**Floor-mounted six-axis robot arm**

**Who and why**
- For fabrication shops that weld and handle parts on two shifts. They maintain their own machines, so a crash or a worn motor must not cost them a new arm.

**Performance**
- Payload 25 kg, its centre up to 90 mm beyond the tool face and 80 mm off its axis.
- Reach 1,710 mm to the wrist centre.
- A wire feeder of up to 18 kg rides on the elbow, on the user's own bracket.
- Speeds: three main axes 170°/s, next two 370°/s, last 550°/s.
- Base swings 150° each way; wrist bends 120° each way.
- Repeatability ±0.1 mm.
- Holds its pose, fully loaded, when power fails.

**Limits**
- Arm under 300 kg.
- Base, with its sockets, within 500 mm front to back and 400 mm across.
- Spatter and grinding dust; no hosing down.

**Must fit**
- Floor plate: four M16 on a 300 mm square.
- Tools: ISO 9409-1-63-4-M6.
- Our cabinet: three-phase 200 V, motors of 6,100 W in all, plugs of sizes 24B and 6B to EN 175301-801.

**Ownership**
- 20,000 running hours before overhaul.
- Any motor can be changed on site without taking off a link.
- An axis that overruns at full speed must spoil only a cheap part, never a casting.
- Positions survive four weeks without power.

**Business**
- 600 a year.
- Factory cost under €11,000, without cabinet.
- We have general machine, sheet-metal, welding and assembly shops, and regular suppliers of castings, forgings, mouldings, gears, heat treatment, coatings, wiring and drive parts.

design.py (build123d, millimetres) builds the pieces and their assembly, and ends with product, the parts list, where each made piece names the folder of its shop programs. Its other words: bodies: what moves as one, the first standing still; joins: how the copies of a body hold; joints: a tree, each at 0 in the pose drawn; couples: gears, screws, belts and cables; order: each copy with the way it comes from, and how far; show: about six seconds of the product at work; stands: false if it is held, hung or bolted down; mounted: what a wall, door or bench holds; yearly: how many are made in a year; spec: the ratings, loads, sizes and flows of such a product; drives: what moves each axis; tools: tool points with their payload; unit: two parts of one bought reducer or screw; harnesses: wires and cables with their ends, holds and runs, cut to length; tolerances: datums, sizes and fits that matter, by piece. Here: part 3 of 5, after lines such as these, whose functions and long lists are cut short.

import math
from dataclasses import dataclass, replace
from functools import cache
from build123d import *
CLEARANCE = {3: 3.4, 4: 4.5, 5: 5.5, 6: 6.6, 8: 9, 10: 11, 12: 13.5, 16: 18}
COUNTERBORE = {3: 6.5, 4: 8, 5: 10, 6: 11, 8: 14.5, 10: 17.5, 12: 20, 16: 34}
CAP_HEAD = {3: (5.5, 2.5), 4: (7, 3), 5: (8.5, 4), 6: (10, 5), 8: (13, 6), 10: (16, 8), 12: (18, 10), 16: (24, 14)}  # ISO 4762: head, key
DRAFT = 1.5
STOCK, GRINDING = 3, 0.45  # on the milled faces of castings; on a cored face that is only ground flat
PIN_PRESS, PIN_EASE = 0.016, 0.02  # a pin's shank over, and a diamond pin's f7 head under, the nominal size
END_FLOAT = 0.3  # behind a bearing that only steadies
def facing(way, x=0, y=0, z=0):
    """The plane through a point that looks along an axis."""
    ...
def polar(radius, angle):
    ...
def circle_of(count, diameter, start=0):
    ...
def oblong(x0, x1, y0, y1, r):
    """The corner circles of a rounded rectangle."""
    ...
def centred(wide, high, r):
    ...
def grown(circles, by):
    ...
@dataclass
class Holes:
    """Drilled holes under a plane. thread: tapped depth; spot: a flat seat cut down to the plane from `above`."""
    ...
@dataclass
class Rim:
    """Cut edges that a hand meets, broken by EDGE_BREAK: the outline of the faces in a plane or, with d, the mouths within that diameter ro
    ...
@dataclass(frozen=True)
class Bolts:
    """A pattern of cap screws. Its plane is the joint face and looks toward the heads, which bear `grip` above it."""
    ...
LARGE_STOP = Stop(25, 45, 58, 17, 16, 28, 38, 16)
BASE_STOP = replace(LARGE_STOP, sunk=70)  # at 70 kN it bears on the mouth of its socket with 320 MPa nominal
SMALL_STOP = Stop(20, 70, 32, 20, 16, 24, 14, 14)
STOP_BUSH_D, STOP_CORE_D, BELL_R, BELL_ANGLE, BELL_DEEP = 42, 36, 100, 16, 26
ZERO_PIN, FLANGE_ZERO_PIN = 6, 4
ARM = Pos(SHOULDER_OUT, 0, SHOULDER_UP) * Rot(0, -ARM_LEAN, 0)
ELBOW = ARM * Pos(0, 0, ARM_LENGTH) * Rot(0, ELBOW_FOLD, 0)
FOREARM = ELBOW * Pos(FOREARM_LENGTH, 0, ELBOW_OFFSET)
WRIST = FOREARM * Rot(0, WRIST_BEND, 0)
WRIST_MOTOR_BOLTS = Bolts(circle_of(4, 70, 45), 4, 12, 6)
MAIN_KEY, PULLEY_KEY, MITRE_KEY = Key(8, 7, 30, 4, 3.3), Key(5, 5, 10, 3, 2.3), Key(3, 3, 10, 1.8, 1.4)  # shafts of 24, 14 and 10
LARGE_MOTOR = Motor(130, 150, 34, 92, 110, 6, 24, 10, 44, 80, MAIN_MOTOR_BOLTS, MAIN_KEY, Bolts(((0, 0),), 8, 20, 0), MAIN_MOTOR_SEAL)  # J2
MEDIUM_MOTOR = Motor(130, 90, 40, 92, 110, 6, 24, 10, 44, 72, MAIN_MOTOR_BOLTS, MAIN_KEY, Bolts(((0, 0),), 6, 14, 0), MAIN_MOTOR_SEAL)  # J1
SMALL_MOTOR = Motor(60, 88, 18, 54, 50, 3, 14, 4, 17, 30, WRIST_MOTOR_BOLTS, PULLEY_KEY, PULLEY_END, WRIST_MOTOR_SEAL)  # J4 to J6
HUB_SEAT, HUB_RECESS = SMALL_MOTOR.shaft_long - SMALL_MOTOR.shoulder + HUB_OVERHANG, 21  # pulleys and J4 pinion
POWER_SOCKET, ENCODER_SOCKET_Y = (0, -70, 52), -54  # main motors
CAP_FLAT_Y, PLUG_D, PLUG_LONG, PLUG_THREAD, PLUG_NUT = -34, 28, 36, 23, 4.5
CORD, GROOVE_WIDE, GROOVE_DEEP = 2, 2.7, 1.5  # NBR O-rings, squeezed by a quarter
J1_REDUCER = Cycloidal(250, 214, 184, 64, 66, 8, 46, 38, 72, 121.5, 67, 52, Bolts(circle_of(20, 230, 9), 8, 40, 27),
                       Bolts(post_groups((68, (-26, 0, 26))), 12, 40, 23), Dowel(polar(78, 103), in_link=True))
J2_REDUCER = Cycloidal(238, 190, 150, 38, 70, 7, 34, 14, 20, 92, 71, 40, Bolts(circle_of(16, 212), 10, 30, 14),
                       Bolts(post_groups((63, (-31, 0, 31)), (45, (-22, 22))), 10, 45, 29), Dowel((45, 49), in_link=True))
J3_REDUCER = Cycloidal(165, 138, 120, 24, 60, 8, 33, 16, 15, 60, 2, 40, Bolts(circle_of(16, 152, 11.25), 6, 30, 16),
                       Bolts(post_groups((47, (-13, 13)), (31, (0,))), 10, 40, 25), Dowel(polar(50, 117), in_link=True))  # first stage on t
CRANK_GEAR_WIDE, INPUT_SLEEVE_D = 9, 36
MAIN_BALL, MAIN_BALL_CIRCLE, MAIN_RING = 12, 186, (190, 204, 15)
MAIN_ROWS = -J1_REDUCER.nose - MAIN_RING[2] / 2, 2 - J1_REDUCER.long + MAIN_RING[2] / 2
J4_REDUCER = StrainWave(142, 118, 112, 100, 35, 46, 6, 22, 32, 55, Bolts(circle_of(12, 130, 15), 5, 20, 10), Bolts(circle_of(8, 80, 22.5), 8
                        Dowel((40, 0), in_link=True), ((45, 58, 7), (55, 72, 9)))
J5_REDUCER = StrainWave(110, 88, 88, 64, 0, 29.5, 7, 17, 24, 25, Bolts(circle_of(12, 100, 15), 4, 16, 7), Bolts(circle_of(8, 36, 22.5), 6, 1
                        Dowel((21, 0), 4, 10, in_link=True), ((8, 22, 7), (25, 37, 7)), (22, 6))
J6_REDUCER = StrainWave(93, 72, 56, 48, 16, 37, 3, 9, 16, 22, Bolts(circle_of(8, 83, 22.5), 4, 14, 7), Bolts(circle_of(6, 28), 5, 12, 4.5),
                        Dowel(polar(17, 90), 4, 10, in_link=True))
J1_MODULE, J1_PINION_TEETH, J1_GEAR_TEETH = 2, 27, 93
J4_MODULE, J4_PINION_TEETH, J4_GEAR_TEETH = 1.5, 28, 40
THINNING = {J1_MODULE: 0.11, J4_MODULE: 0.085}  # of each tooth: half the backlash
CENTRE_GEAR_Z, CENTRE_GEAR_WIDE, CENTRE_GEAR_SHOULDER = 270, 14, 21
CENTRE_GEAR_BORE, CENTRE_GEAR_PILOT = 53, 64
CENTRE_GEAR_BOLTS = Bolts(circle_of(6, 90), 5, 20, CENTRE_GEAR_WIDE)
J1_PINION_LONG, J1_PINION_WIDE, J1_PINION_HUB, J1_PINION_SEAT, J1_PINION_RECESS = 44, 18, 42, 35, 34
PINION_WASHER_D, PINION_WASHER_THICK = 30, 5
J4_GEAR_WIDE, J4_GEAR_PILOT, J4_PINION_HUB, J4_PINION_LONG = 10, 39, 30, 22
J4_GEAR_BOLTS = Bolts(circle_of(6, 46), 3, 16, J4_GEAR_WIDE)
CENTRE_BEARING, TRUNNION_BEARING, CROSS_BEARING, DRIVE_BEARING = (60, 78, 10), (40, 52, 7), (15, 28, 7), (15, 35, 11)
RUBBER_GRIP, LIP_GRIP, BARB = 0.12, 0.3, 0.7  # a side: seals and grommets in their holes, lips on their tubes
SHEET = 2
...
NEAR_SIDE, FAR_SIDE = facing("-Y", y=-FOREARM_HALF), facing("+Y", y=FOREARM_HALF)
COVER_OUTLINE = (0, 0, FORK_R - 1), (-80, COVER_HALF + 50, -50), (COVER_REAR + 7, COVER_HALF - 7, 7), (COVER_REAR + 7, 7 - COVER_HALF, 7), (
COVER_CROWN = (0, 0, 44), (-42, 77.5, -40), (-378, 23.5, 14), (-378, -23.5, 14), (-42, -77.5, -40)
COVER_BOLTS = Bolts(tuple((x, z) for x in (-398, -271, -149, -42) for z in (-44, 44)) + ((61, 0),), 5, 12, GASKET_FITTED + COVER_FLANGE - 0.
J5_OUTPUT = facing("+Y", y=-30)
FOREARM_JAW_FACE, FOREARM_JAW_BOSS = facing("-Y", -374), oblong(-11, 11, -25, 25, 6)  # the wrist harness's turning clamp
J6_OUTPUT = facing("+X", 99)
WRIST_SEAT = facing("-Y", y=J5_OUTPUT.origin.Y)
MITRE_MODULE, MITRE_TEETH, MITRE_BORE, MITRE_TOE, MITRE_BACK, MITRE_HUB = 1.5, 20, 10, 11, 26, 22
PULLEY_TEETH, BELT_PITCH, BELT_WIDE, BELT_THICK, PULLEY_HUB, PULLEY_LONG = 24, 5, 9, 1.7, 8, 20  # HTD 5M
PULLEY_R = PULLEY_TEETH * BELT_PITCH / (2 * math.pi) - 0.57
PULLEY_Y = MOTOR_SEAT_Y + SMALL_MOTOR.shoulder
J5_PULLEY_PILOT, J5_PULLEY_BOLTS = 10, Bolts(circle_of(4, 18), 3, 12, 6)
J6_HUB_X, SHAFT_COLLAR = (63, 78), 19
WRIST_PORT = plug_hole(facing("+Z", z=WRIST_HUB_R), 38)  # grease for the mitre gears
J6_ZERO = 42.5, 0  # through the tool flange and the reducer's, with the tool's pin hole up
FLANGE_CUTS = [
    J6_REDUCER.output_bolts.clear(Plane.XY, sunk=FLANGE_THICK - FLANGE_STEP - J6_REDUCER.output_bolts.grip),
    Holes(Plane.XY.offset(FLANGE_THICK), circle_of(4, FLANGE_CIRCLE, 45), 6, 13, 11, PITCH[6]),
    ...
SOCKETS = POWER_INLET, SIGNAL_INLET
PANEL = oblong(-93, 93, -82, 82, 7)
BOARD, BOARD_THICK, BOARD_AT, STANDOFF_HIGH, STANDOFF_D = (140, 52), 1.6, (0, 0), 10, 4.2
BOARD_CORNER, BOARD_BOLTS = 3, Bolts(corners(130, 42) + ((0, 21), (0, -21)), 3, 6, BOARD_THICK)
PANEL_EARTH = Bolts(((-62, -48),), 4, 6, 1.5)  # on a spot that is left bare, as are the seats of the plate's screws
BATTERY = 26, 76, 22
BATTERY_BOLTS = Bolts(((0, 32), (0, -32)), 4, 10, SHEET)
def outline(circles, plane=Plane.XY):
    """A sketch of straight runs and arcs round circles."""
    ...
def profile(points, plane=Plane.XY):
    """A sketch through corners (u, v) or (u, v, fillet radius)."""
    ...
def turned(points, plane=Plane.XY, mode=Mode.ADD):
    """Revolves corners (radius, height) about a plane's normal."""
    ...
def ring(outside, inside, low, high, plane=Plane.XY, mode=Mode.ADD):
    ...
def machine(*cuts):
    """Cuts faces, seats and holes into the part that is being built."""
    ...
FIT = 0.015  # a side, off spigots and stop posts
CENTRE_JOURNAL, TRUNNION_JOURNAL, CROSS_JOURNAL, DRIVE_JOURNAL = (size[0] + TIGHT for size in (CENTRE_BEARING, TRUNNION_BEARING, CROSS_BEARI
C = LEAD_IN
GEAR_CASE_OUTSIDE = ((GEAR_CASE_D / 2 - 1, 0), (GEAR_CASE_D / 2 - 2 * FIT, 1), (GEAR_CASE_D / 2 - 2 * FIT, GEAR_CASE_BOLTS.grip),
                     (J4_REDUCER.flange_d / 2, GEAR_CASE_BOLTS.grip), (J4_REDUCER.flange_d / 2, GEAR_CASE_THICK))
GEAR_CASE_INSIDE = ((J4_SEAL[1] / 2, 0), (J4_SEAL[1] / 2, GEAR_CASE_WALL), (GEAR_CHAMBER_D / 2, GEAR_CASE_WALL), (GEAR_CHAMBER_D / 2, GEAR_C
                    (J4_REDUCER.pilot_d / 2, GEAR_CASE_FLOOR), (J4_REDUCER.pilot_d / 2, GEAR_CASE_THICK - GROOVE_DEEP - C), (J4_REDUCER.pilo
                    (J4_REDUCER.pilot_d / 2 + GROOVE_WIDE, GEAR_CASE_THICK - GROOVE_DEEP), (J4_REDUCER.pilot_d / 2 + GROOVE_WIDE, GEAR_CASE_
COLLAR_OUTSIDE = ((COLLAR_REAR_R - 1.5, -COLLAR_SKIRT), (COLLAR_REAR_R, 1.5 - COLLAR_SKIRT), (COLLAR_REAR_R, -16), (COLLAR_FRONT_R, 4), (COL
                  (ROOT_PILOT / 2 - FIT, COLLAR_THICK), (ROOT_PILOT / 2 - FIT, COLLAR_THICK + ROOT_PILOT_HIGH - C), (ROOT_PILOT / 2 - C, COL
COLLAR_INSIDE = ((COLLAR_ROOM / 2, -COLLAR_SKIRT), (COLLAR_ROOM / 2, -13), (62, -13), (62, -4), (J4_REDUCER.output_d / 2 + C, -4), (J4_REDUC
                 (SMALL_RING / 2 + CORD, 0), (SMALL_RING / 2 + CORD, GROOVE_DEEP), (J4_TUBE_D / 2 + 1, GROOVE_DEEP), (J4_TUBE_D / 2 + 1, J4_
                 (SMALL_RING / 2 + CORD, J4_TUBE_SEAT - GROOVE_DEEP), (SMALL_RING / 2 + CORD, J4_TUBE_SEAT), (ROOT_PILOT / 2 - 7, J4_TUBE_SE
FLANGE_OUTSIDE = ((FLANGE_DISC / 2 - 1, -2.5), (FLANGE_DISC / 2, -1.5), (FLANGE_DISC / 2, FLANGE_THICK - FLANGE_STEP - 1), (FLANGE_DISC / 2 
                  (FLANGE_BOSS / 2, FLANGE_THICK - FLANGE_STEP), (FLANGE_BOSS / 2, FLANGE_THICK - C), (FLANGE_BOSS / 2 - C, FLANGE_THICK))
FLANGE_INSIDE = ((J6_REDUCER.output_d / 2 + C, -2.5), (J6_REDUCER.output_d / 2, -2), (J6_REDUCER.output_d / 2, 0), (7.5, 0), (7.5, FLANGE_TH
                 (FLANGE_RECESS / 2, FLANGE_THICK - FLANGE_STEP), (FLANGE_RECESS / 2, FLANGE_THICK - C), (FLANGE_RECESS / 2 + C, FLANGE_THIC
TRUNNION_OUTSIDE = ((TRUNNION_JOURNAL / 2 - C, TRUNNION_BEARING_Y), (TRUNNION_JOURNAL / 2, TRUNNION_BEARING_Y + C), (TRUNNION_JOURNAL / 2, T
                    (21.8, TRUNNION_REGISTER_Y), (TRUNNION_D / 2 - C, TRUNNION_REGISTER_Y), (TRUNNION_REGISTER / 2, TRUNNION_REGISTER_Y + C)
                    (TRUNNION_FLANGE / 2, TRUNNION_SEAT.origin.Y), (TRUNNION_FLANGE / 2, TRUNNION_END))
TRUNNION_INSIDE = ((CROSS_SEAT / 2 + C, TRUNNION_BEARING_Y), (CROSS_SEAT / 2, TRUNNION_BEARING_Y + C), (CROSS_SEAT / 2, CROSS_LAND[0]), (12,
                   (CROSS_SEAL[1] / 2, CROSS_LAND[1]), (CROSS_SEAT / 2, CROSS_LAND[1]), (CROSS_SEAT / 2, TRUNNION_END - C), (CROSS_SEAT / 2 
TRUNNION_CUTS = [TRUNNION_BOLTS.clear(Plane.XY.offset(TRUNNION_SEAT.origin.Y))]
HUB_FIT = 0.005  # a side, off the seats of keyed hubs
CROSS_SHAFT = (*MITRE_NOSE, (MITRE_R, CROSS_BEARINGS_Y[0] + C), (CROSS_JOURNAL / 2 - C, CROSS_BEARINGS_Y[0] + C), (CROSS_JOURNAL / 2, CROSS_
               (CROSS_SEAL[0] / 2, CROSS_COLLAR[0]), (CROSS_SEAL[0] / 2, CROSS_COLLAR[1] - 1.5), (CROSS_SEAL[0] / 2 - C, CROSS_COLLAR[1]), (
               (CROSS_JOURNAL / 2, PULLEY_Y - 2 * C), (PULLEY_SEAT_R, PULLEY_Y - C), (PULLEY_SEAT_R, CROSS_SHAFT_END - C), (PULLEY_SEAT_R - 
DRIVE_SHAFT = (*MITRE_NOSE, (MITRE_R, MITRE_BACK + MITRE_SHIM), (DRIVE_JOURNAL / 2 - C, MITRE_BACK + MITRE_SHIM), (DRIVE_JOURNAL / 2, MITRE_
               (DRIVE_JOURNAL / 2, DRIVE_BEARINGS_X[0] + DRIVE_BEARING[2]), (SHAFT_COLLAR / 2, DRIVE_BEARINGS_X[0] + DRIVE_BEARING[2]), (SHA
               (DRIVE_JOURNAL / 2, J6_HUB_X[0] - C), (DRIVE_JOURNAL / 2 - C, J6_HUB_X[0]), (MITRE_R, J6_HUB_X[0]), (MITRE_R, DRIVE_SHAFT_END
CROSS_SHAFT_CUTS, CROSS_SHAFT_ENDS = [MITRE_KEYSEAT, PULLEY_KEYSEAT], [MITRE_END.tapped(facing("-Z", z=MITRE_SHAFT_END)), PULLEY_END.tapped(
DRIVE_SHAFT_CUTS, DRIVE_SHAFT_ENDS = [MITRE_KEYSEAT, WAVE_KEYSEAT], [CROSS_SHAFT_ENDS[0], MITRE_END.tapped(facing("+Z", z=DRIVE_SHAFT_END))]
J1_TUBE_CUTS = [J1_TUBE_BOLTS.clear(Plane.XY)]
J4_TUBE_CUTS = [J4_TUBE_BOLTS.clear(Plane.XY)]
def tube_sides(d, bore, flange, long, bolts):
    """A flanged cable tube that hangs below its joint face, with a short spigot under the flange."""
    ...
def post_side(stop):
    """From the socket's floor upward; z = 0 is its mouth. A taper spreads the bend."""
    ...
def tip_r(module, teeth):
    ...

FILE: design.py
STOP_BUSH = (((STOP_BUSH_D / 2 - 1, -SMALL_STOP.sunk), (STOP_BUSH_D / 2 - FIT, 1 - SMALL_STOP.sunk), (STOP_BUSH_D / 2 - FIT, -C), (STOP_BUSH_D / 2 - C, 0)),
             ((SMALL_STOP.shank / 2, -SMALL_STOP.sunk), (SMALL_STOP.shank / 2, -BELL_DEEP, BELL_R), (SMALL_STOP.shank / 2 + BELL_DEEP * math.tan(math.radians(BELL_ANGLE)), 0)))
J1_TUBE = tube_sides(J1_TUBE_D, J1_TUBE_BORE, J1_TUBE_FLANGE, J1_TUBE_LONG, J1_TUBE_BOLTS)
J4_TUBE = tube_sides(J4_TUBE_D, J4_TUBE_BORE, J4_TUBE_FLANGE, J4_TUBE_LONG, J4_TUBE_BOLTS)
CENTRE_GEAR_TOP = CENTRE_GEAR_SHOULDER + CENTRE_BEARING[2] - 1
CENTRE_GEAR = (((tip_r(J1_MODULE, J1_GEAR_TEETH), 0), (tip_r(J1_MODULE, J1_GEAR_TEETH), CENTRE_GEAR_WIDE), (32.5, CENTRE_GEAR_WIDE), (32.5, CENTRE_GEAR_SHOULDER),
                (CENTRE_JOURNAL / 2, CENTRE_GEAR_SHOULDER), (CENTRE_JOURNAL / 2, CENTRE_GEAR_TOP - C), (CENTRE_JOURNAL / 2 - C, CENTRE_GEAR_TOP)),
               ((CENTRE_GEAR_PILOT / 2 + C, 0), (CENTRE_GEAR_PILOT / 2, C), (CENTRE_GEAR_PILOT / 2, 4), (CENTRE_GEAR_BORE / 2, 4), (CENTRE_GEAR_BORE / 2, CENTRE_GEAR_TOP)))
CENTRE_GEAR_CUTS = [CENTRE_GEAR_BOLTS.clear_from_joint(Plane.XY)]
J1_PINION = (((tip_r(J1_MODULE, J1_PINION_TEETH), -J1_PINION_LONG), (tip_r(J1_MODULE, J1_PINION_TEETH), J1_PINION_WIDE - J1_PINION_LONG), (J1_PINION_HUB / 2, J1_PINION_WIDE - J1_PINION_LONG), (J1_PINION_HUB / 2, -1), (J1_PINION_HUB / 2 - 1, 0)),
             ((J1_PINION_RECESS / 2, -J1_PINION_LONG), (J1_PINION_RECESS / 2, -J1_PINION_SEAT), (MEDIUM_MOTOR.shaft / 2, -J1_PINION_SEAT), (MEDIUM_MOTOR.shaft / 2, -C), (MEDIUM_MOTOR.shaft / 2 + C, 0)))
J4_GEAR = (((tip_r(J4_MODULE, J4_GEAR_TEETH), 0), (tip_r(J4_MODULE, J4_GEAR_TEETH), J4_GEAR_WIDE)), ((J4_GEAR_PILOT / 2 + C, 0), (J4_GEAR_PILOT / 2, C), (J4_GEAR_PILOT / 2, J4_GEAR_WIDE)))
J4_GEAR_CUTS = [J4_GEAR_BOLTS.clear(Plane.XY)]
J4_PINION = (((J4_PINION_HUB / 2, 0), (J4_PINION_HUB / 2, J4_PINION_LONG - J4_GEAR_WIDE), (tip_r(J4_MODULE, J4_PINION_TEETH), J4_PINION_LONG - J4_GEAR_WIDE), (tip_r(J4_MODULE, J4_PINION_TEETH), J4_PINION_LONG)),
             ((SMALL_MOTOR.shaft / 2 + C, 0), (SMALL_MOTOR.shaft / 2, C), (SMALL_MOTOR.shaft / 2, HUB_SEAT), (HUB_RECESS / 2, HUB_SEAT), (HUB_RECESS / 2, J4_PINION_LONG)))


def round_piece(outside, inside=None, cuts=()):
    """A turned piece from its outer and inner lines, both listed upward."""
    with BuildPart() as piece:
        turned([*outside, *reversed(inside or ((0, outside[0][1]), (0, outside[-1][1])))])
        machine(*cuts)
    return piece.part


def keyway(bore, key, low, high):
    """Cuts a hub's keyway on +x."""
    with BuildSketch(Plane.XY.offset(low)) as sketch:
        Rectangle(bore / 2 + key.in_hub, key.wide, align=(Align.MIN, Align.CENTER))
    extrude(sketch.sketch, high - low, mode=Mode.SUBTRACT)


def tooth_gaps(module, teeth, low, wide):
    """Cuts 20 degree involute teeth; one tooth stands on +x."""
    pitch = module * teeth / 2
    base, root, tip = pitch * math.cos(math.radians(20)), pitch - 1.25 * module, pitch + 1.1 * module

    def involute(r):
        angle = math.acos(min(base / r, 1))
        return math.tan(angle) - angle

    def flank(r, side):
        return polar(r, side * math.degrees((math.pi * module / 2 + THINNING[module]) / (2 * pitch) + involute(r) - involute(pitch)))

    start = max(base, root)
    with BuildSketch() as gap:
        with BuildLine():
            for side in (1, -1):
                ThreePointArc(flank(start, side), flank((start + tip) / 2, side), flank(tip, side))
                if start > root:
                    Line(flank(root, side), flank(start, side))
            Line(flank(root, 1), flank(root, -1))
            Line(flank(tip, 1), flank(tip, -1))
        make_face()
    with BuildSketch(Plane.XY.offset(low)) as gaps:
        with PolarLocations(0, teeth, 180 / teeth):
            add(gap.sketch)
    extrude(gaps.sketch, wide, dir=(0, 0, 1), mode=Mode.SUBTRACT)


def make_j4_gear_case():
    return round_piece(GEAR_CASE_OUTSIDE, GEAR_CASE_INSIDE, GEAR_CASE_CUTS)


def make_collar():
    return round_piece(COLLAR_OUTSIDE, COLLAR_INSIDE, COLLAR_HOLES + COLLAR_CUTS)


def make_tool_flange():
    return round_piece(FLANGE_OUTSIDE, FLANGE_INSIDE, FLANGE_CUTS)


def make_trunnion():
    return round_piece(TRUNNION_OUTSIDE, TRUNNION_INSIDE, TRUNNION_CUTS)


def make_cross_shaft():
    return round_piece(CROSS_SHAFT, cuts=CROSS_SHAFT_CUTS + CROSS_SHAFT_ENDS)


def make_drive_shaft():
    return round_piece(DRIVE_SHAFT, cuts=DRIVE_SHAFT_CUTS + DRIVE_SHAFT_ENDS)


def make_j1_cable_tube():
    return round_piece(*J1_TUBE, J1_TUBE_CUTS)


def make_j4_cable_tube():
    return round_piece(*J4_TUBE, J4_TUBE_CUTS)


def make_base_stop_post():
    return round_piece(post_side(BASE_STOP))


@cache
def make_large_stop_post():
    return round_piece(post_side(LARGE_STOP))


@cache
def make_small_stop_post():
    return round_piece(post_side(SMALL_STOP))


@cache
def make_stop_bush():
    return round_piece(*STOP_BUSH)

def make_centre_gear():
    with BuildPart() as gear:
        add(round_piece(*CENTRE_GEAR, CENTRE_GEAR_CUTS))
        tooth_gaps(J1_MODULE, J1_GEAR_TEETH, 0, CENTRE_GEAR_WIDE)
    return gear.part


def make_j1_pinion():
    with BuildPart() as pinion:
        add(round_piece(*J1_PINION))
        tooth_gaps(J1_MODULE, J1_PINION_TEETH, -J1_PINION_LONG, J1_PINION_WIDE)
        keyway(MEDIUM_MOTOR.shaft, MAIN_KEY, -J1_PINION_LONG, 0)
    return pinion.part


def make_j4_gear():
    with BuildPart() as gear:
        add(round_piece(*J4_GEAR, J4_GEAR_CUTS))
        tooth_gaps(J4_MODULE, J4_GEAR_TEETH, 0, J4_GEAR_WIDE)
    return gear.part


def make_j4_pinion():
    with BuildPart() as pinion:
        add(round_piece(*J4_PINION))
        keyway(SMALL_MOTOR.shaft, PULLEY_KEY, 0, J4_PINION_LONG)
        tooth_gaps(J4_MODULE, J4_PINION_TEETH, J4_PINION_LONG - J4_GEAR_WIDE, J4_GEAR_WIDE)
    return pinion.part


# ================================================================ sheet and plate

DOG_FLANK = (DOG_WIDE / 2 - 2, 2, 2), (DOG_WIDE / 2 - 2, DOG_BOLTS.grip - 2, 2), (DOG_ROOT / 2 + 8, DOG_BOLTS.grip + 8, -8), (DOG_TIP / 2 - 4, DOG_HIGH - 4, 4)
DOG_OUTLINE = *DOG_FLANK, *[(-y, z, r) for y, z, r in reversed(DOG_FLANK)]
DOG_CUTS = [DOG_BOLTS.clear_from_joint(Plane.XY), DOG_DOWEL.above(Plane.XY)]


def make_stop_dog():
    with BuildPart() as dog:
        extrude(outline(DOG_OUTLINE, Plane.YZ), DOG_THICK / 2, both=True)
        machine(*DOG_CUTS)
    return dog.part


@dataclass
class Blank:
    """A flat piece: its outline, round holes (x, y, d) and windows."""
    edge: tuple
    thick: float
    holes: list
    windows: tuple = ()


def holes_for(bolts, x=0, y=0, angle=0):
    cos, sin = polar(1, angle)
    return [(x + u * cos - v * sin, y + u * sin + v * cos, CLEARANCE[bolts.size]) for u, v in bolts.points]


def slot(x, y, travel, d):
    return (x - travel / 2, y, d / 2), (x + travel / 2, y, d / 2)


def socket_face(socket):
    return facing("+Z", *socket.at, PANEL_THICK)


def cutout(socket):
    (x, y), (wide, high) = socket.at, socket.cutout
    return oblong(x - wide / 2, x + wide / 2, y - high / 2, y + high / 2, 3)


def gasket(edge, thick, bolts, window):
    return Blank(edge, thick, [(x, y, bolts.size + 0.2) for x, y in bolts.points], (window,))


ARM_CLAMP_HOLES = [hole for at in ARM_CLAMPS for hole in holes_for(CLAMP_BOLTS, *at)]
ARM_COVER_BLANK = Blank(ARM_COVER, SHEET, holes_for(ARM_COVER_BOLTS) + ARM_CLAMP_HOLES)
ARM_COVER_RIMS = [Rim(facing("-Z")), Rim(facing("+Z", z=SHEET))]
BOX_COVER_BLANK = Blank(grown(CABLE_BOX, -4), SHEET, holes_for(CABLE_BOX_BOLTS) + holes_for(CLAMP_BOLTS, *ELBOW_CLAMP_AT, ELBOW_CLAMP_ANGLE))
REAR_COVER_BLANK = Blank(REAR_COVER, SHEET, holes_for(REAR_BOLTS) + [(*REAR_GROMMET, GROMMET_HOLE)])
BAY_LID_BLANK = Blank(BAY_LID, SHEET, holes_for(BAY_BOLTS) + [(*at, GROMMET_HOLE) for at in BAY_GROMMETS])
BATTERY_LID_BLANK = Blank(BATTERY_LID, SHEET, holes_for(BATTERY_LID_BOLTS) + holes_for(BATTERY_BOLTS))
STANDOFFS = [(x + BOARD_AT[0], y + BOARD_AT[1]) for x, y in BOARD_BOLTS.points]
PANEL_BLANK = Blank(PANEL, PANEL_THICK, holes_for(PANEL_BOLTS) + [(*at, STANDOFF_D) for at in STANDOFFS],
                    tuple(cutout(socket) for socket in SOCKETS))
PANEL_TAPS = [*[socket.bolts.tapped(socket_face(socket), through=PANEL_THICK) for socket in SOCKETS], PANEL_EARTH.tapped(facing("+Z", z=PANEL_THICK), through=PANEL_THICK)]
MOTOR_PLATE_BLANK = Blank(MOTOR_PLATE, MOTOR_PLATE_THICK, [(0, 0, SMALL_MOTOR.pilot + 0.4)], tuple(slot(x, y, BELT_TAKE_UP, CLEARANCE[5]) for x, y in MOTOR_PLATE_BOLTS.points))
MOTOR_PLATE_TAPS = [WRIST_MOTOR_BOLTS.tapped(facing("-Z"), through=MOTOR_PLATE_THICK)]
BAR_BLANK = Blank(oblong(-BAR_WIDE / 2, BAR_WIDE / 2, -BAR_LONG / 2, BAR_LONG / 2, 8), BAR_BOLTS.grip, holes_for(BAR_BOLTS) + holes_for(TRUNK_JAW_BOLTS, angle=90))
CLAMP_PLATE_BLANK = Blank(CLAMP_PLATE, CLAMP_PLATE_BOLTS.grip, holes_for(CLAMP_PLATE_BOLTS) + holes_for(TRUNK_JAW_BOLTS))
HATCH_BLANK = Blank(centred(*HATCH, 8), SHEET, holes_for(HATCH_BOLTS))
HATCH_GASKET_BLANK = gasket(HATCH_BLANK.edge, FOAM, HATCH_BOLTS, centred(*HATCH_OPENING, 6))
GASKET_BLANK = gasket(COVER_OUTLINE, GASKET, COVER_BOLTS, grown(COVER_CROWN, -1))
PANEL_GASKET_BLANK = gasket(PANEL, GASKET, PANEL_BOLTS, BOX_WINDOW)
BATTERY_GASKET_BLANK = gasket(BATTERY_LID, FOAM, BATTERY_LID_BOLTS, BATTERY_WELL)
BAY_GASKET_BLANK = gasket(BAY_LID, FOAM, BAY_BOLTS, BAY_WINDOW)
BOX_GASKET_BLANK = gasket(BOX_COVER_BLANK.edge, FOAM, CABLE_BOX_BOLTS, CABLE_BOX_WINDOW)
REAR_GASKET_BLANK = gasket(REAR_COVER, FOAM, REAR_BOLTS, REAR_WINDOW)
RATING_BLANK = Blank(oblong(-RATING_PLATE[0] / 2, RATING_PLATE[0] / 2, -RATING_PLATE[1] / 2, RATING_PLATE[1] / 2, 2), RATING_PLATE[2], [])


def flat_piece(blank, cuts=()):
    with BuildPart() as piece:
        with BuildSketch():
            add(outline(blank.edge))
            for window in blank.windows:
                add(outline(window), mode=Mode.SUBTRACT)
            for x, y, d in blank.holes:
                with Locations((x, y)):
                    Circle(d / 2, mode=Mode.SUBTRACT)
        extrude(amount=blank.thick)
        machine(*cuts)
    return piece.part


def make_arm_cover():
    return flat_piece(ARM_COVER_BLANK)


def make_cable_box_cover():
    return flat_piece(BOX_COVER_BLANK)


def make_elbow_rear_cover():
    return flat_piece(REAR_COVER_BLANK)


def make_bay_lid():
    return flat_piece(BAY_LID_BLANK)


def make_battery_lid():
    return flat_piece(BATTERY_LID_BLANK)


def make_connector_plate():
    return flat_piece(PANEL_BLANK, PANEL_TAPS)


@cache
def make_motor_plate():
    return flat_piece(MOTOR_PLATE_BLANK, MOTOR_PLATE_TAPS)


def make_harness_bar():
    return flat_piece(BAR_BLANK)


@cache
def make_cover_gasket():
    return flat_piece(GASKET_BLANK)


def make_connector_gasket():
    return flat_piece(PANEL_GASKET_BLANK)


def make_battery_gasket():
    return flat_piece(BATTERY_GASKET_BLANK)


def make_bay_gasket():
    return flat_piece(BAY_GASKET_BLANK)


def make_cable_box_gasket():
    return flat_piece(BOX_GASKET_BLANK)


def make_rear_gasket():
    return flat_piece(REAR_GASKET_BLANK)


def make_rating_plate():
    return flat_piece(RATING_BLANK)


def make_clamp_plate():
    return flat_piece(CLAMP_PLATE_BLANK)


def make_motor_hatch():
    return flat_piece(HATCH_BLANK)


def make_hatch_gasket():
    return flat_piece(HATCH_GASKET_BLANK)


# ================================================================ bought parts

ON_FLOOR = (Align.CENTER, Align.CENTER, Align.MIN)


def hexagon(across, low, high, mode=Mode.SUBTRACT):
    with BuildSketch(Plane.XY.offset(low)) as sketch:
        RegularPolygon(across / 2, 6, major_radius=False)
    extrude(sketch.sketch, high - low, mode=mode)


def pins(points, d, low, high, mode=Mode.SUBTRACT):
    with BuildSketch(Plane.XY.offset(low)) as sketch:
        with Locations(*points):
            Circle(d / 2)
    extrude(sketch.sketch, high - low, mode=mode)


def seal_groove(d, middle):
    ring(d + 1, d - 2 * GROOVE_DEEP, middle - GROOVE_WIDE / 2, middle + GROOVE_WIDE / 2, mode=Mode.SUBTRACT)


@cache
def make_cap_screw(size, length):
    head, key = CAP_HEAD[size]
    with BuildPart() as screw:
        turned([(0, -length), (0.4 * size, -length), (size / 2, 0.1 * size - length), (size / 2, 0), (head / 2, 0), (head / 2, 0.9 * size), (head / 2 - 0.1 * size, size), (0, size)])
        hexagon(key, 0.45 * size, size)
    return screw.part


@cache
def make_anchor_screw():
    with BuildPart() as screw:
        add(make_cap_screw(ANCHORS.size, ANCHORS.length))
        split(bisect_by=Plane.XY.offset(-ANCHORS.grip))
    return screw.part


def make_power_plug():
    with BuildPart() as plug:
        turned([(0, 0), (PLUG_D / 2, 0), (PLUG_D / 2, 14), (PLUG_D / 2 - 1, 15), (PLUG_D / 2 - 1, PLUG_LONG, 2), (0, PLUG_LONG)])
        ring(PLUG_D, PLUG_THREAD, -PLUG_NUT, 0)
    return plug.part


@cache
def make_key(key):
    with BuildPart() as piece:
        with BuildSketch():
            SlotOverall(key.long, key.wide, rotation=90)
        extrude(amount=key.high)
    return piece.part


@cache
def make_dowel(d, long):
    return round_piece(((0.4 * d, 0), (d / 2, 0.1 * d), (d / 2, long - 0.1 * d), (0.4 * d, long)))


@cache
def make_diamond_pin(d, long):
    """Its head is relieved along x, toward the joint's register, so that it only clocks; lands as on DIN 6321 form C."""
    shank, head = (d + PIN_PRESS) / 2, (d - PIN_EASE) / 2
    with BuildPart() as pin:
        add(round_piece(((0.4 * d, 0), (shank, 0.1 * d), (shank, long / 2), (head, long / 2), (head, long - 0.1 * d), (0.4 * d, long))))
        for side in (1, -1):
            relief = [(side * x * d, y * d) for x, y in ((0.025, -0.6), (0.6, -0.6), (0.6, 0.6), (0.025, 0.6), (0.35, 0))]
            extrude(profile(relief, Plane.XY.offset(long / 2)), long / 2, mode=Mode.SUBTRACT)
    return pin.part


@cache
def make_ring(bore, outside, wide):
    """Washers, shims, caps, standoffs and buffers."""
    with BuildPart() as piece:
        ring(outside, bore, 0, wide)
    return piece.part


def make_buffer(stop):
    return make_ring(stop.neck + 0.1, stop.band_d, stop.band_high)


@cache
def make_bearing_ring(size, outer):
    bore, outside, wide = size
    split, race, play = bore + 0.32 * (outside - bore), bore + 0.2 * (outside - bore), 0.1 * outer
    with BuildPart() as piece:
        ring(outside, split + play, 0, wide) if outer else ring(split, bore, 0, wide)
        ring(outside - 1, race + play, wide / 3 + play / 2, 2 * wide / 3 - play / 2, mode=Mode.ADD if outer else Mode.SUBTRACT)
    return piece.part


def make_lip_seal(size):
    bore, outside, wide = size
    r, lip, rim = bore / 2, bore / 2 - LIP_GRIP, outside / 2 + RUBBER_GRIP
    with BuildPart() as seal:
        turned([(lip, 1), (r + 1.5, 1), (r + 2, wide - 2), (rim - 1.5, wide - 2), (rim - 1.5, 0), (rim, 0), (rim, wide), (r + 0.6, wide), (lip, 3)])
    return seal.part


@cache
def make_o_ring(bore, cord=CORD):
    with BuildPart() as seal:
        Torus((bore + cord) / 2, cord / 2)
    return seal.part


@cache
def make_grease_plug():
    with BuildPart() as plug:
        turned([(0, -8), (4.5, -8), (5, -7.5), (5, 0), (0, 0)])
        hexagon(5, -4, 0)
    return plug.part


@cache
def make_grommet():
    """A split grommet: its collar lies on z = 0, its barbed neck snaps behind a lid and grips the wires, and its cuff takes their sleeve."""
    r, bore, cuff = GROMMET_HOLE / 2 + RUBBER_GRIP, LEAD_D / 2, LEAD_SLEEVE_D / 2
    with BuildPart() as grommet:
        turned([(bore + 1, -7), (r - 0.5, -7), (r + BARB, -SHEET - 0.3), (r, -SHEET - 0.3), (r, 0), (r + 3, 0), (r + 3, 2), (cuff + 2, 10), (cuff, 10), (cuff, 1), (bore, 1), (bore, -5.5)])
    return grommet.part


@cache
def make_clamp_half(tapped):
    """It parts on z = 0, and the wires run along y"""
    size = TRUNK_JAW_BOLTS.size
    with BuildPart() as half:
        extrude(outline(centred(*JAW[:2], 3)), JAW[2])
        ring(JAW_BORE, 0, -JAW[1], JAW[1], Plane.XZ, Mode.SUBTRACT)
        pins(JAW_HOLES, size if tapped else CLEARANCE[size], 0, JAW[2])
    return half.part


@cache
def make_clamp_liner(bore):
    """Its flanges lie on both sides of the clamp"""
    r, half, (flange, thick) = JAW_BORE / 2 + LIP_GRIP, JAW[1] / 2, LINER_FLANGE
    end = [(r, half), (flange / 2, half), (flange / 2, half + thick), (bore / 2 + 1.5, half + thick), (bore / 2, half)]
    with BuildPart() as liner:
        turned([*end, *[(x, -y) for x, y in reversed(end)]], Plane.XZ)
    return liner.part


def make_lead_clip():
    with BuildPart() as clip:
        extrude(outline(centred(*LEAD_CLIP[:2], 2)), 1.5)
        Box(LEAD_CLIP[2], 6, LEAD_CLIP[2], align=ON_FLOOR)
        ring(LEAD_CLIP_BORE, 0, -LEAD_CLIP[1], LEAD_CLIP[1], facing("-Y", z=LEAD_CLIP[2] / 2), Mode.SUBTRACT)
    return clip.part


def make_notch_grommet():
    """A split block that slides into the notch of the cable box and closes it round the sleeve"""
    (inner, outer), half = NOTCH_WALL, CONDUIT_NOTCH / 2 + RUBBER_GRIP
    with BuildPart() as grommet:
        extrude(outline(((half - C, -C, C), (C - half, -C, C), *oblong(-half, half, -CONDUIT_NOTCH - RUBBER_GRIP, 0, 16)[2:]), Plane.XY.offset(inner)), outer - inner)
        for lip in (inner - 2, outer):
            extrude(outline(oblong(-half, half, -CONDUIT_NOTCH - 3, 0, C), Plane.XY.offset(lip)), 2)
        pins(((0, FOAM_FITTED - CLAMP_AXIS),), SLEEVE_D, inner - 2, outer + 2)
    return grommet.part


def make_conduit_gland():
    """Its split insert grips the wires, and its cuff their sleeve."""
    with BuildPart() as gland:
        turned([(ARM_BUNDLE_D / 2, -12), (PORT_THREAD / 2, -12), (PORT_THREAD / 2, 0), (PORT_FLANGE / 2, 0), (PORT_FLANGE / 2, 10, 3), (28, 13), (25, PORT_LONG),
                (SLEEVE_D / 2 + 2, PORT_LONG), (SLEEVE_D / 2, PORT_LONG - 3), (SLEEVE_D / 2, 3), (ARM_BUNDLE_D / 2, 3)])
    return gland.part


@cache
def make_cable_clamp(bore, cuff=0):
    """A block clamp with a tapped plate; it hangs under z = 0 and grips the wires along y, and a sleeve's end in its -y half."""
    half, axis = CLAMP_SIZE[1] / 2, facing("-Y", z=-CLAMP_AXIS)
    with BuildPart() as clamp:
        Box(*CLAMP_SIZE, align=(Align.CENTER, Align.CENTER, Align.MAX))
        fillet(clamp.edges().filter_by(Axis.Z), 6)
        ring(bore, 0, -half, half, axis, Mode.SUBTRACT)
        if cuff:
            ring(cuff, 0, 0, half, axis, Mode.SUBTRACT)
        pins(CLAMP_BOLTS.points, CLAMP_BOLTS.size, -CLAMP_BOLTS.thread, 0)
    return clamp.part


def make_socket(socket):
    """The housing with its insert and locking pegs."""
    (wide, high), (half, _), bolts = socket.cutout, socket.bolts.points[0], socket.bolts
    with BuildPart() as housing:
        extrude(outline(oblong(-half - 5, half + 5, -21.5, 21.5, 4)), bolts.grip)
        extrude(outline(oblong(5 - half, half - 5, -20, 20, 4)), 28)
        extrude(outline(oblong(1 - wide / 2, wide / 2 - 1, 1 - high / 2, high / 2 - 1, 3)), -12)
        extrude(outline(oblong(9 - half, half - 9, -16, 16, 2), Plane.XY.offset(14)), 14, mode=Mode.SUBTRACT)
        with Locations((22 - half, 0, 20), (half - 22, 0, 20)):
            with Locations((0, 22, 0), (0, -22, 0)):
                Cylinder(2.5, 5, rotation=(90, 0, 0))
        pins(bolts.points, CLEARANCE[bolts.size], 0, bolts.grip)
    return housing.part


def make_battery_pack():
    with BuildPart() as pack:
        Box(*BATTERY, align=(Align.CENTER, Align.CENTER, Align.MAX))
        fillet(pack.edges().filter_by(Axis.Y).group_by(Axis.Z)[0], 9)
        pins(BATTERY_BOLTS.points, BATTERY_BOLTS.size, -BATTERY_BOLTS.thread, 0)
    return pack.part


def make_encoder_board():
    wide, high = BOARD
    return flat_piece(Blank(oblong(-wide / 2, wide / 2, -high / 2, high / 2, BOARD_CORNER), BOARD_THICK, [(x, y, 3.2) for x, y in BOARD_BOLTS.points]))


def motor_stack(m):
    """Where the stator and the brake begin and end, and the bore that holds them."""
    return round(0.2 * m.body), round(0.7 * m.body), round(0.76 * m.body), m.body - 6, round(0.86 * m.frame)


@cache
def make_motor_case(m):
    half, flange, large = m.frame / 2, m.bolts.grip, m.frame > 100
    stator, _, _, brake_end, room = motor_stack(m)
    with BuildPart() as case:
        Box(m.frame, m.frame, m.body, align=ON_FLOOR)
        chamfer(case.edges().filter_by(Axis.Z), 0.07 * m.frame if large else 3)
        with BuildSketch(Plane.XY.offset(flange)):
            with PolarLocations(math.hypot(*m.bolts.points[0]) + 15, 4, 45):
                SlotCenterToCenter(30, COUNTERBORE[m.bolts.size] + 1)
        extrude(amount=m.body, mode=Mode.SUBTRACT)
        turned([(0, m.body), (m.cap_d / 2, m.body), (m.cap_d / 2 - 1, m.body + m.cap, m.cap / 5), (0, m.body + m.cap)])
        turned([(0, -m.pilot_high), (m.pilot / 2 - C, -m.pilot_high), (m.pilot / 2 - FIT, C - m.pilot_high), (m.pilot / 2 - FIT, 0), (0, 0)])
        if large:
            seal_groove(m.pilot, -m.pilot_high / 2)
            with Locations((0, CAP_FLAT_Y, m.body)):
                Box(m.cap_d, 20, m.cap, align=(Align.CENTER, Align.MAX, Align.MIN), mode=Mode.SUBTRACT)
            ring(PLUG_THREAD, 0, -8, 0, facing("-Y", *POWER_SOCKET))
            ring(16, 0, ENCODER_SOCKET_Y - CAP_FLAT_Y, 0, facing("-Y", 0, ENCODER_SOCKET_Y, m.body + m.cap / 2))
        ring(room, 0, stator - 4, brake_end, mode=Mode.SUBTRACT)
        ring(round(0.65 * m.cap_d), 0, m.body, m.body + m.cap - 4, mode=Mode.SUBTRACT)
        ring(m.shaft + 6.1, 0, -m.pilot_high, m.body, mode=Mode.SUBTRACT)
        ring(m.seal[1], 0, -m.pilot_high, m.seal[2] - m.pilot_high, mode=Mode.SUBTRACT)
        pins(m.bolts.points, CLEARANCE[m.bolts.size], 0, flange)
    return case.part


@cache
def make_motor_rotor(m):
    start, end, *_ = motor_stack(m)
    r, journal = m.shaft / 2 - HUB_FIT, m.shaft / 2 + 3
    with BuildPart() as rotor:
        turned([(0, -m.shaft_long), (r - C, -m.shaft_long), (r, C - m.shaft_long), (r, -m.shoulder), (journal, -m.shoulder), (journal, start), (m.rotor_d / 2, start),
                (m.rotor_d / 2, end), (journal, end), (journal, m.body + m.cap / 2), (0, m.body + m.cap / 2)])
        add(facing("+X", m.shaft / 2 - m.key.in_shaft, 0, -(m.shoulder + m.shaft_long) / 2).location * make_key(m.key))
        pins(m.end.points, m.end.size, -m.shaft_long, m.end.thread - m.shaft_long)
    return rotor.part


@cache
def make_motor_insert(m, kind):
    """The stator, the spring-applied brake or the absolute encoder of a motor."""
    start, end, brake, brake_end, room = motor_stack(m)
    sizes = {"stator": (room, m.rotor_d + 1.2, start, end), "brake": (room, m.shaft + 7, brake, brake_end), "encoder": (round(0.65 * m.cap_d), m.shaft + 7, m.body, m.body + m.cap / 2 + 2)}
    with BuildPart() as insert:
        ring(*sizes[kind])
    return insert.part


def cycloidal_inside(r):
    """The room between the carrier's plates, the crankshafts' places and journal, and the ring pins' circle"""
    top = -r.output_bolts.thread - 3
    return top - 22, top, circle_of(3, r.crank_circle, 30), round(r.carrier_d / 7), r.carrier_d + 6


def posts(r, play, low, high, mode):
    middle = (r.carrier_d + r.bore) / 4
    pins(circle_of(3, 2 * middle, 90), 0.3 * (r.carrier_d - r.bore) + play, low, high, mode)


def make_cycloidal_case(r, *cuts):
    low, high, _, _, pin_circle = cycloidal_inside(r)
    body, top = r.body_d / 2 - FIT, r.flange - r.seat
    with BuildPart() as case:
        turned([(0, 2 - r.long), (body - 1, 2 - r.long), (body, 3 - r.long), (body, -r.nose), (0, -r.nose)])
        turned([(0, -r.seat), (r.flange_d / 2 - 1.5, -r.seat), (r.flange_d / 2, 1.5 - r.seat), (r.flange_d / 2, top - 1.5), (r.flange_d / 2 - 1.5, top), (0, top)])
        ring(r.carrier_d + 0.1, 0, -r.long, 0, mode=Mode.SUBTRACT)
        ring(pin_circle, 0, low, high, mode=Mode.SUBTRACT)
        pins(circle_of(r.pins, pin_circle, 180 / r.pins), 5, low, high, Mode.ADD)
        seal_groove(r.body_d, -r.seat - 6)
        machine(r.case_bolts.clear(Plane.XY.offset(-r.seat), sunk=r.flange - r.case_bolts.grip, past=0), *cuts)
    return case.part


J2_FLANGE_HOLES = (J2_CASE_DOWEL.through(Plane.XY.offset(-J2_REDUCER.seat), J2_REDUCER.flange),
                   Holes(Plane.XY.offset(J2_REDUCER.flange - J2_REDUCER.seat), (J2_ZERO,), CLEARANCE[ZERO_PIN], J2_REDUCER.flange))


def make_cycloidal_carrier(r):
    low, high, cranks, journal, _ = cycloidal_inside(r)
    with BuildPart() as carrier:
        turned([(r.bore / 2, high), (r.carrier_d / 2 - FIT, high), (r.carrier_d / 2 - FIT, -C), (r.carrier_d / 2 - C, 0), (r.bore / 2, 0)])
        posts(r, 0, low, high, Mode.ADD)
        ring(r.carrier_d - 2 * FIT, max(r.bore, INPUT_SLEEVE_D + 2), -r.long, low)
        pins(cranks, journal, -r.long, -6)
        if r.gears < r.long:
            pins(cranks, r.crank_circle - r.sun_d + 3, -r.gears - CRANK_GEAR_WIDE - 1, 0)
        pins(r.output_bolts.points, r.output_bolts.size, -r.output_bolts.thread, 0)
        machine(r.dowel.under(Plane.XY))
    return carrier.part


def make_j1_case():
    _, outside, wide = MAIN_RING
    with BuildPart() as case:
        add(make_cycloidal_case(J1_REDUCER))
        for z in MAIN_ROWS:
            ring(outside, 0, z - wide / 2, z + wide / 2, mode=Mode.SUBTRACT)
    return case.part


def make_j1_carrier():
    with BuildPart() as carrier:
        add(make_cycloidal_carrier(J1_REDUCER))
        with Locations(*[(0, 0, z) for z in MAIN_ROWS]):
            Torus(MAIN_BALL_CIRCLE / 2, MAIN_BALL / 2 + 0.05, mode=Mode.SUBTRACT)
    return carrier.part


@cache
def make_main_bearing():
    bore, outside, wide = MAIN_RING
    with BuildPart() as piece:
        ring(outside, bore, -wide / 2, wide / 2)
        Torus(MAIN_BALL_CIRCLE / 2, MAIN_BALL / 2)
    return piece.part


@cache
def make_cycloidal_disc(r):
    _, _, cranks, journal, _ = cycloidal_inside(r)
    with BuildPart() as disc:
        ring(r.carrier_d - 0.5, r.bore + 4, 0, 10)
        posts(r, 5, 0, 10, Mode.SUBTRACT)
        pins(cranks, journal + 6, 0, 10)
    return disc.part


@cache
def make_crankshaft(r):
    low, high, _, journal, _ = cycloidal_inside(r)
    with BuildPart() as crank:
        ring(journal, 0, -r.long - 1, -6)
        ring(journal + 6, 0, low, high)
        ring(r.crank_circle - r.sun_d - 0.4, 0, -r.gears - CRANK_GEAR_WIDE, -r.gears)
    return crank.part


def make_input_gear(r, m, motor_face):
    """A sleeve on the motor's keyed shaft; the sun that drives the crankshafts is cut on its stem. motor_face: its depth under the output face."""
    shoulder, tip = m.shoulder - motor_face, m.shaft_long - motor_face
    with BuildPart() as gear:
        ring(INPUT_SLEEVE_D, m.shaft, shoulder, tip + 1)
        keyway(m.shaft, m.key, shoulder, tip)
        ring(INPUT_SLEEVE_D, CLEARANCE[m.end.size], tip + 1, tip + 7)
        ring(r.sun_d, CLEARANCE[m.end.size], tip + 7, -r.gears)
    return gear.part


SUN_TOP = J1_OUTPUT.origin.Z - CENTRE_GEAR_Z


def make_sun_sleeve():
    r = J1_REDUCER
    with BuildPart() as sleeve:
        turned([(CENTRE_GEAR_BORE / 2, SUN_TOP - 3), (CENTRE_GEAR_PILOT / 2 - FIT, SUN_TOP - 3), (CENTRE_GEAR_PILOT / 2 - FIT, SUN_TOP), (51, SUN_TOP), (51, SUN_TOP + 7.5), (r.sun_d / 2, SUN_TOP + 7.5),
                (r.sun_d / 2, -r.long - 0.1), (r.bore / 2 - 0.05, -r.long - 0.1), (r.bore / 2 - 0.05, 14 - r.long), (CENTRE_GEAR_BORE / 2, 14 - r.long)])
        pins(CENTRE_GEAR_BOLTS.points, CENTRE_GEAR_BOLTS.size, SUN_TOP, SUN_TOP + 7.5)
    return sleeve.part


def wave_inside(r):
    """The flexspline's diameter, the underside of the output flange, the inside of the back wall, and the bearing race in the case"""
    wall = r.bearings[1][2] + 1 if r.bearings else 3
    return round(0.72 * r.pilot_d), -r.output_bolts.thread - 1, wall - r.long, (-r.nose - 5, -r.nose - 2)


def make_wave_case(r):
    cup, floor, back, (race_low, race_high) = wave_inside(r)
    with BuildPart() as case:
        ring(r.body_d - 2 * FIT, 0, -r.flange_from, -r.nose)
        ring(r.flange_d, 0, -r.flange_to, -r.flange_from)
        ring(r.pilot_d - 2 * FIT, 0, -r.long, -r.flange_to)
        ring(r.output_d + 0.1, 0, min(floor, race_low) - 0.5, 0, mode=Mode.SUBTRACT)
        ring(r.output_d + 6.1, 0, race_low - 0.05, race_high + 0.05, mode=Mode.SUBTRACT)
        ring(cup + 0.4, 0, back, floor, mode=Mode.SUBTRACT)
        if r.bearings:
            ring(r.bearings[1][1], 0, 1 - r.long, back, mode=Mode.SUBTRACT)
            ring(r.bearings[1][1] - 3, 0, -r.long, back, mode=Mode.SUBTRACT)
        else:
            ring(r.hub_d + 0.5, 0, -r.long, back, mode=Mode.SUBTRACT)
            pins((J6_ZERO,), CLEARANCE[FLANGE_ZERO_PIN + 1], -r.flange_to, -r.flange_from)
        pins(r.case_bolts.points, CLEARANCE[r.case_bolts.size], -r.flange_to, -r.flange_from)
    return case.part


def make_flexspline(r):
    cup, floor, back, race = wave_inside(r)
    with BuildPart() as output:
        ring(r.output_d - 2 * FIT, r.bore, floor, 0)
        ring(r.output_d + 6, cup - 1.6, *race)
        ring(cup, cup - 1.6, back + 1, floor)
        if r.spigot:
            d, high = r.spigot
            turned([(0, 0), (d / 2 - FIT, 0), (d / 2 - FIT, high - C), (d / 2 - C, high), (0, high)])
        if r.bearings:
            ring(r.bearings[0][1], 0, floor, floor + r.bearings[0][2] + END_FLOAT, mode=Mode.SUBTRACT)
        pins(r.output_bolts.points, r.output_bolts.size, -r.output_bolts.thread, 0)
        machine(r.dowel.under(Plane.XY))
    return output.part


J4_GEAR_SEAT = GEAR_CASE_SEAT.origin.X + SMALL_MOTOR.shoulder + J4_PINION_LONG - J4_OUTPUT.origin.X
J5_PULLEY_SEAT = -PULLEY_Y - PULLEY_HUB - 1 - J5_OUTPUT.origin.Y


def make_wave_generator(r, seat, pilot, bolts):
    """It runs in two bearings of the unit, and a gear or pulley is screwed to its end."""
    cup, floor, back, _ = wave_inside(r)
    (front, _, wide), (rear, *_) = r.bearings
    with BuildPart() as wave:
        turned([(r.bore / 2, seat - 5), (pilot / 2 - FIT, seat - 5), (pilot / 2 - FIT, seat), (rear / 2, seat), (rear / 2, back), (rear / 2 + 1.5, back), (rear / 2 + 1.5, floor - 1),
                (front / 2 + 1.5, floor - 1), (front / 2 + 1.5, floor), (front / 2, floor), (front / 2, floor + wide - C), (r.bore / 2, floor + wide - C)])
        ring(cup - 1.8, rear, back + 1, back + 9)
        pins(bolts.points, bolts.size, seat, seat + bolts.thread)
    return wave.part


def make_keyed_wave_generator(r):
    cup, _, back, _ = wave_inside(r)
    hub = [x - J6_OUTPUT.origin.X for x in J6_HUB_X]
    with BuildPart() as wave:
        ring(cup - 1.8, r.hub_d - 2, back + 1, back + 9)
        ring(r.hub_d, MITRE_BORE, *hub)
        keyway(MITRE_BORE, MITRE_KEY, *hub)
    return wave.part


def pulley_teeth(low, high):
    ring(2 * PULLEY_R, 0, low, high)
    pins(circle_of(PULLEY_TEETH, 2 * PULLEY_R - 1.1), 3.2, low, high)


@cache
def make_pulley(flanged):
    """Only the motors' pulleys have flanges, so a belt slides off the driven one."""
    with BuildPart() as pulley:
        pulley_teeth(PULLEY_HUB + 1, PULLEY_LONG - 1)
        for z in (PULLEY_HUB, PULLEY_LONG - 1) * flanged:
            ring(2 * PULLEY_R + 6, 0, z, z + 1)
        turned([(0, 0), (SHAFT_COLLAR / 2, 0), (SHAFT_COLLAR / 2, 1), (13, 1), (13, PULLEY_HUB + 1), (0, PULLEY_HUB + 1)])
        ring(SMALL_MOTOR.shaft, 0, 0, HUB_SEAT, mode=Mode.SUBTRACT)
        ring(HUB_RECESS, 0, HUB_SEAT, PULLEY_LONG, mode=Mode.SUBTRACT)
        keyway(SMALL_MOTOR.shaft, PULLEY_KEY, 0, HUB_SEAT)
    return pulley.part


def make_bolted_pulley():
    wide = PULLEY_LONG - PULLEY_HUB - 2
    with BuildPart() as pulley:
        pulley_teeth(0, wide)
        ring(J5_PULLEY_PILOT, 0, 0, wide, mode=Mode.SUBTRACT)
        ring(26, 0, J5_PULLEY_BOLTS.grip, wide, mode=Mode.SUBTRACT)
        machine(J5_PULLEY_BOLTS.clear(Plane.XY))
    return pulley.part


def make_belt(span):
    with BuildPart() as belt:
        with BuildSketch():
            SlotCenterToCenter(span, 2 * (PULLEY_R + BELT_THICK))
            SlotCenterToCenter(span, 2 * PULLEY_R + 0.04, mode=Mode.SUBTRACT)
        extrude(amount=BELT_WIDE / 2, both=True)
    return belt.part

@cache
def make_mitre_gear():
    """A straight mitre gear with the apex of its pitch cone at the origin and a tooth on +x."""
    cone = MITRE_MODULE * MITRE_TEETH / math.sqrt(2)
    flank = []
    for height, gap in ((-1.25, 0.8), (-0.5, 1.3), (0, 1.68), (0.5, 2.2), (1.15, 3)):  # in modules
        angle = math.pi / 4 + math.atan(height * MITRE_MODULE / cone)
        flank.append((math.tan(angle), math.degrees(gap * MITRE_MODULE / (2 * cone * math.sin(angle)))))
    with BuildPart() as space:
        loft([profile([polar(z * slope, half) for slope, half in flank] + [polar(z * slope, -half) for slope, half in flank[::-1]], Plane.XY.offset(z)) for z in (8, 17)], ruled=True)
    with BuildPart() as gear:
        turned([(MITRE_BORE / 2, MITRE_TOE), (8.8, MITRE_TOE), (10.7, 9.3), (16, 13.9), (13, 16.9), (MITRE_HUB / 2, 16.9), (MITRE_HUB / 2, MITRE_BACK), (MITRE_BORE / 2, MITRE_BACK)])
        with PolarLocations(0, MITRE_TEETH, 180 / MITRE_TEETH):
            add(space.part, mode=Mode.SUBTRACT)
        keyway(MITRE_BORE, MITRE_KEY, MITRE_TOE, MITRE_BACK)
    return gear.part


# ================================================================ where the pieces stand

FLIP = Rot(180, 0, 0)


def up(height):
    return Pos(0, 0, height)


J1_AT, J2_AT, J3_AT = J1_OUTPUT.location, J2_OUTPUT.location, ELBOW * J3_OUTPUT.location
J2_CARRIER_AT, J3_CARRIER_AT = ARM * ARM_J2_FACE.location, ARM * ARM_J3_FACE.location
J4_AT, J5_AT, J6_AT = ELBOW * J4_OUTPUT.location, FOREARM * J5_OUTPUT.location, WRIST * J6_OUTPUT.location
GEAR_CASE_AT = ELBOW * GEAR_CASE_SEAT.location
MOTOR_AT = {1: J1_MOTOR_FACE.location, 2: J2_MOTOR_FACE.location * Rot(0, 0, 180), 3: ELBOW * J3_MOTOR_FACE.location, 4: GEAR_CASE_AT * J4_MOTOR_FACE.location,
            5: FOREARM * J5_MOTOR_SEAT.location * FLIP * Rot(0, 0, -90), 6: FOREARM * J6_MOTOR_SEAT.location * FLIP * Rot(0, 0, 90)}
MOTORS = {1: MEDIUM_MOTOR, 2: LARGE_MOTOR, 3: MEDIUM_MOTOR, 4: SMALL_MOTOR, 5: SMALL_MOTOR, 6: SMALL_MOTOR}
SHAFT_AT = {axis: MOTOR_AT[axis] * up(-MOTORS[axis].shoulder) * FLIP for axis in MOTORS}  # on the shoulder, looking along the shaft
CENTRE_GEAR_AT = up(CENTRE_GEAR_Z) * Rot(0, 0, J1_MOTOR_ANGLE)
J4_WAVE_AT = J4_AT * Rot(0, 0, 180 / J4_GEAR_TEETH)
J4_GEAR_AT = J4_WAVE_AT * up(J4_GEAR_SEAT) * FLIP
DRIVE_AT = WRIST * facing("+X").location
CROSS_AT = WRIST * facing("+Y").location * Rot(0, 0, 180 / MITRE_TEETH)
TRUNNION_AT = FOREARM * facing("+Y").location
J5_PULLEY_AT, J6_PULLEY_AT = J5_AT * up(J5_PULLEY_SEAT) * FLIP, CROSS_AT * up(PULLEY_Y)
HUB_ENDS_AT = [at * up(HUB_SEAT) for at in (SHAFT_AT[4], SHAFT_AT[5], SHAFT_AT[6], J6_PULLEY_AT)]
SHAFT_ENDS_AT = CROSS_AT * up(MITRE_TOE) * FLIP, DRIVE_AT * up(MITRE_TOE) * FLIP, DRIVE_AT * up(J6_HUB_X[1])
SIDES_AT = FOREARM * NEAR_SIDE.location, FOREARM * FAR_SIDE.location
PLATES_AT = FOREARM * J5_MOTOR_SEAT.location, FOREARM * J6_MOTOR_SEAT.location
FOAM_AT = BATTERY_FACE.location, BAY_FACE.location, ELBOW * CABLE_BOX_FACE.location, ELBOW * REAR_FACE.location, ELBOW * HATCH_FACE.location
BATTERY_LID_AT, BAY_LID_AT, BOX_COVER_AT, REAR_COVER_AT, HATCH_AT = (at * up(FOAM_FITTED) for at in FOAM_AT)
ARM_COVER_AT = ARM * ARM_COVER_FACE.location
CLAMPS_AT = *[ARM_COVER_AT * Pos(*at) * Rot(0, 0, turn) for at, turn in zip(ARM_CLAMPS, (0, 180))], BOX_COVER_AT * Pos(*ELBOW_CLAMP_AT) * Rot(0, 0, ELBOW_CLAMP_ANGLE)
GROMMETS_AT = *[BAY_LID_AT * Pos(*at, SHEET) for at in BAY_GROMMETS], REAR_COVER_AT * Pos(*REAR_GROMMET, SHEET)
# The clamps in base, turret, elbow and forearm: on the wires' axis, looking toward the screws' heads
TWIST_CLAMPS_AT = (BAR_FACE.location * up(TRUNK_JAW_BOLTS.grip) * FLIP * Rot(0, 0, -90), CLAMP_PLATE_FACE.location * up(TRUNK_JAW_BOLTS.grip) * FLIP,
                   ELBOW * ELBOW_JAW_FACE.location * Rot(0, 0, 90), FOREARM * FOREARM_JAW_FACE.location * Rot(0, 0, -90))
J2_PLUG_AT = MOTOR_AT[2] * facing("-Y", *POWER_SOCKET).location
PANEL_AT = PANEL_FACE.location * up(GASKET_FITTED)
SOCKETS_AT = [PANEL_AT * socket_face(socket).location for socket in SOCKETS]
BOARD_PLACE = PANEL_AT * Pos(*BOARD_AT, -STANDOFF_HIGH) * FLIP
BOND_AT = PANEL_AT * Pos(*PANEL_EARTH.points[0]) * FLIP
RATING_AT = Pos(RATING_PLATE_X, (RATING_PLATE_Z + STOCK) * math.tan(math.radians(DRAFT)) - BOX_HALF, RATING_PLATE_Z) * Rot(90 - DRAFT, 0, 0)
PLUGS_AT = [port.plane.location for port in TURRET_PORTS] + [ELBOW * port.plane.location for port in ELBOW_PORTS] + [J1_FILL.location * up(-2)] + [GEAR_CASE_AT * port.location for port in J4_PORTS]
HUB_PLUGS_AT = [ARM * port.plane.location * up(-1) for port in ARM_PORTS] + [WRIST * WRIST_PORT.plane.location * up(-1)]
BLANKS_AT = [Pos(x, y, BASE_BOSS_TOP) for x, y in BASE_TOOLING.points] + [ELBOW * ELBOW_TOOLING[1].plane.location * Pos(x, y, -C) for x, y in ELBOW_TOOLING[1].points]
J1_STOP_AT, J2_STOPS_AT, J3_STOPS_AT = J1_STOP.location, [stop.location for stop in J2_STOPS], [ELBOW * stop.location for stop in J3_STOPS]
SMALL_RINGS_AT = ARM * ARM_SEATS[0].location, J4_AT * FLIP, J4_AT * up(J4_TUBE_SEAT)
MIDDLE_RINGS_AT = J1_TUBE_FACE.location, WRIST * WRIST_SEAT.location
CARRIER_RINGS_AT = BASE_SEAT.location, ARM * ARM_SEATS[1].location  # J3's screws stand inside its ring, so that face also takes flange sealant
DOWELS = ((J1_REDUCER.dowel, J1_AT, "Base-1"), (J2_REDUCER.dowel, J2_CARRIER_AT, "Lower arm-1"), (J3_REDUCER.dowel, J3_CARRIER_AT, "Lower arm-1"), (J4_REDUCER.dowel, J4_AT, "Collar-1"),
          (J2_CASE_DOWEL, J2_SEAT.location, "Turret-1"), (GEAR_CASE_DOWEL, GEAR_CASE_AT, "Elbow housing-1"), (ROOT_DOWEL, J4_AT * up(COLLAR_THICK), "Collar-1"))  # each with its joint, and what it is pressed into
WRIST_DOWELS = (J5_REDUCER.dowel, WRIST * J5_OUTPUT.location, "Wrist housing-1"), (J6_REDUCER.dowel, J6_AT, "Tool flange-1")
J2_MOTOR_DEPTH, J3_MOTOR_DEPTH = J2_MOTOR_FACE.origin.Y - J2_OUTPUT_Y, J3_MOTOR_FACE.origin.Y - J3_OUTPUT_Y
J2_END_BOLT = Bolts(((0, 0),), LARGE_MOTOR.end.size, 55, -J2_REDUCER.gears)
J3_END_BOLT = Bolts(((0, 0),), MEDIUM_MOTOR.end.size, 60, -J3_REDUCER.gears)
PINION_BOLT = Bolts(((0, 0),), MEDIUM_MOTOR.end.size, 20, J1_PINION_SEAT + PINION_WASHER_THICK)


def screws(bolts, *joints):
    return [place * make_cap_screw(bolts.size, bolts.length) for joint in joints for place in bolts.places(joint)]


def face_rings(bore, *faces):
    return [face * up(-GROOVE_DEEP / 2) * make_o_ring(bore) for face in faces]


def pilot_ring(pilot):
    return make_o_ring(pilot - 2 * GROOVE_DEEP)
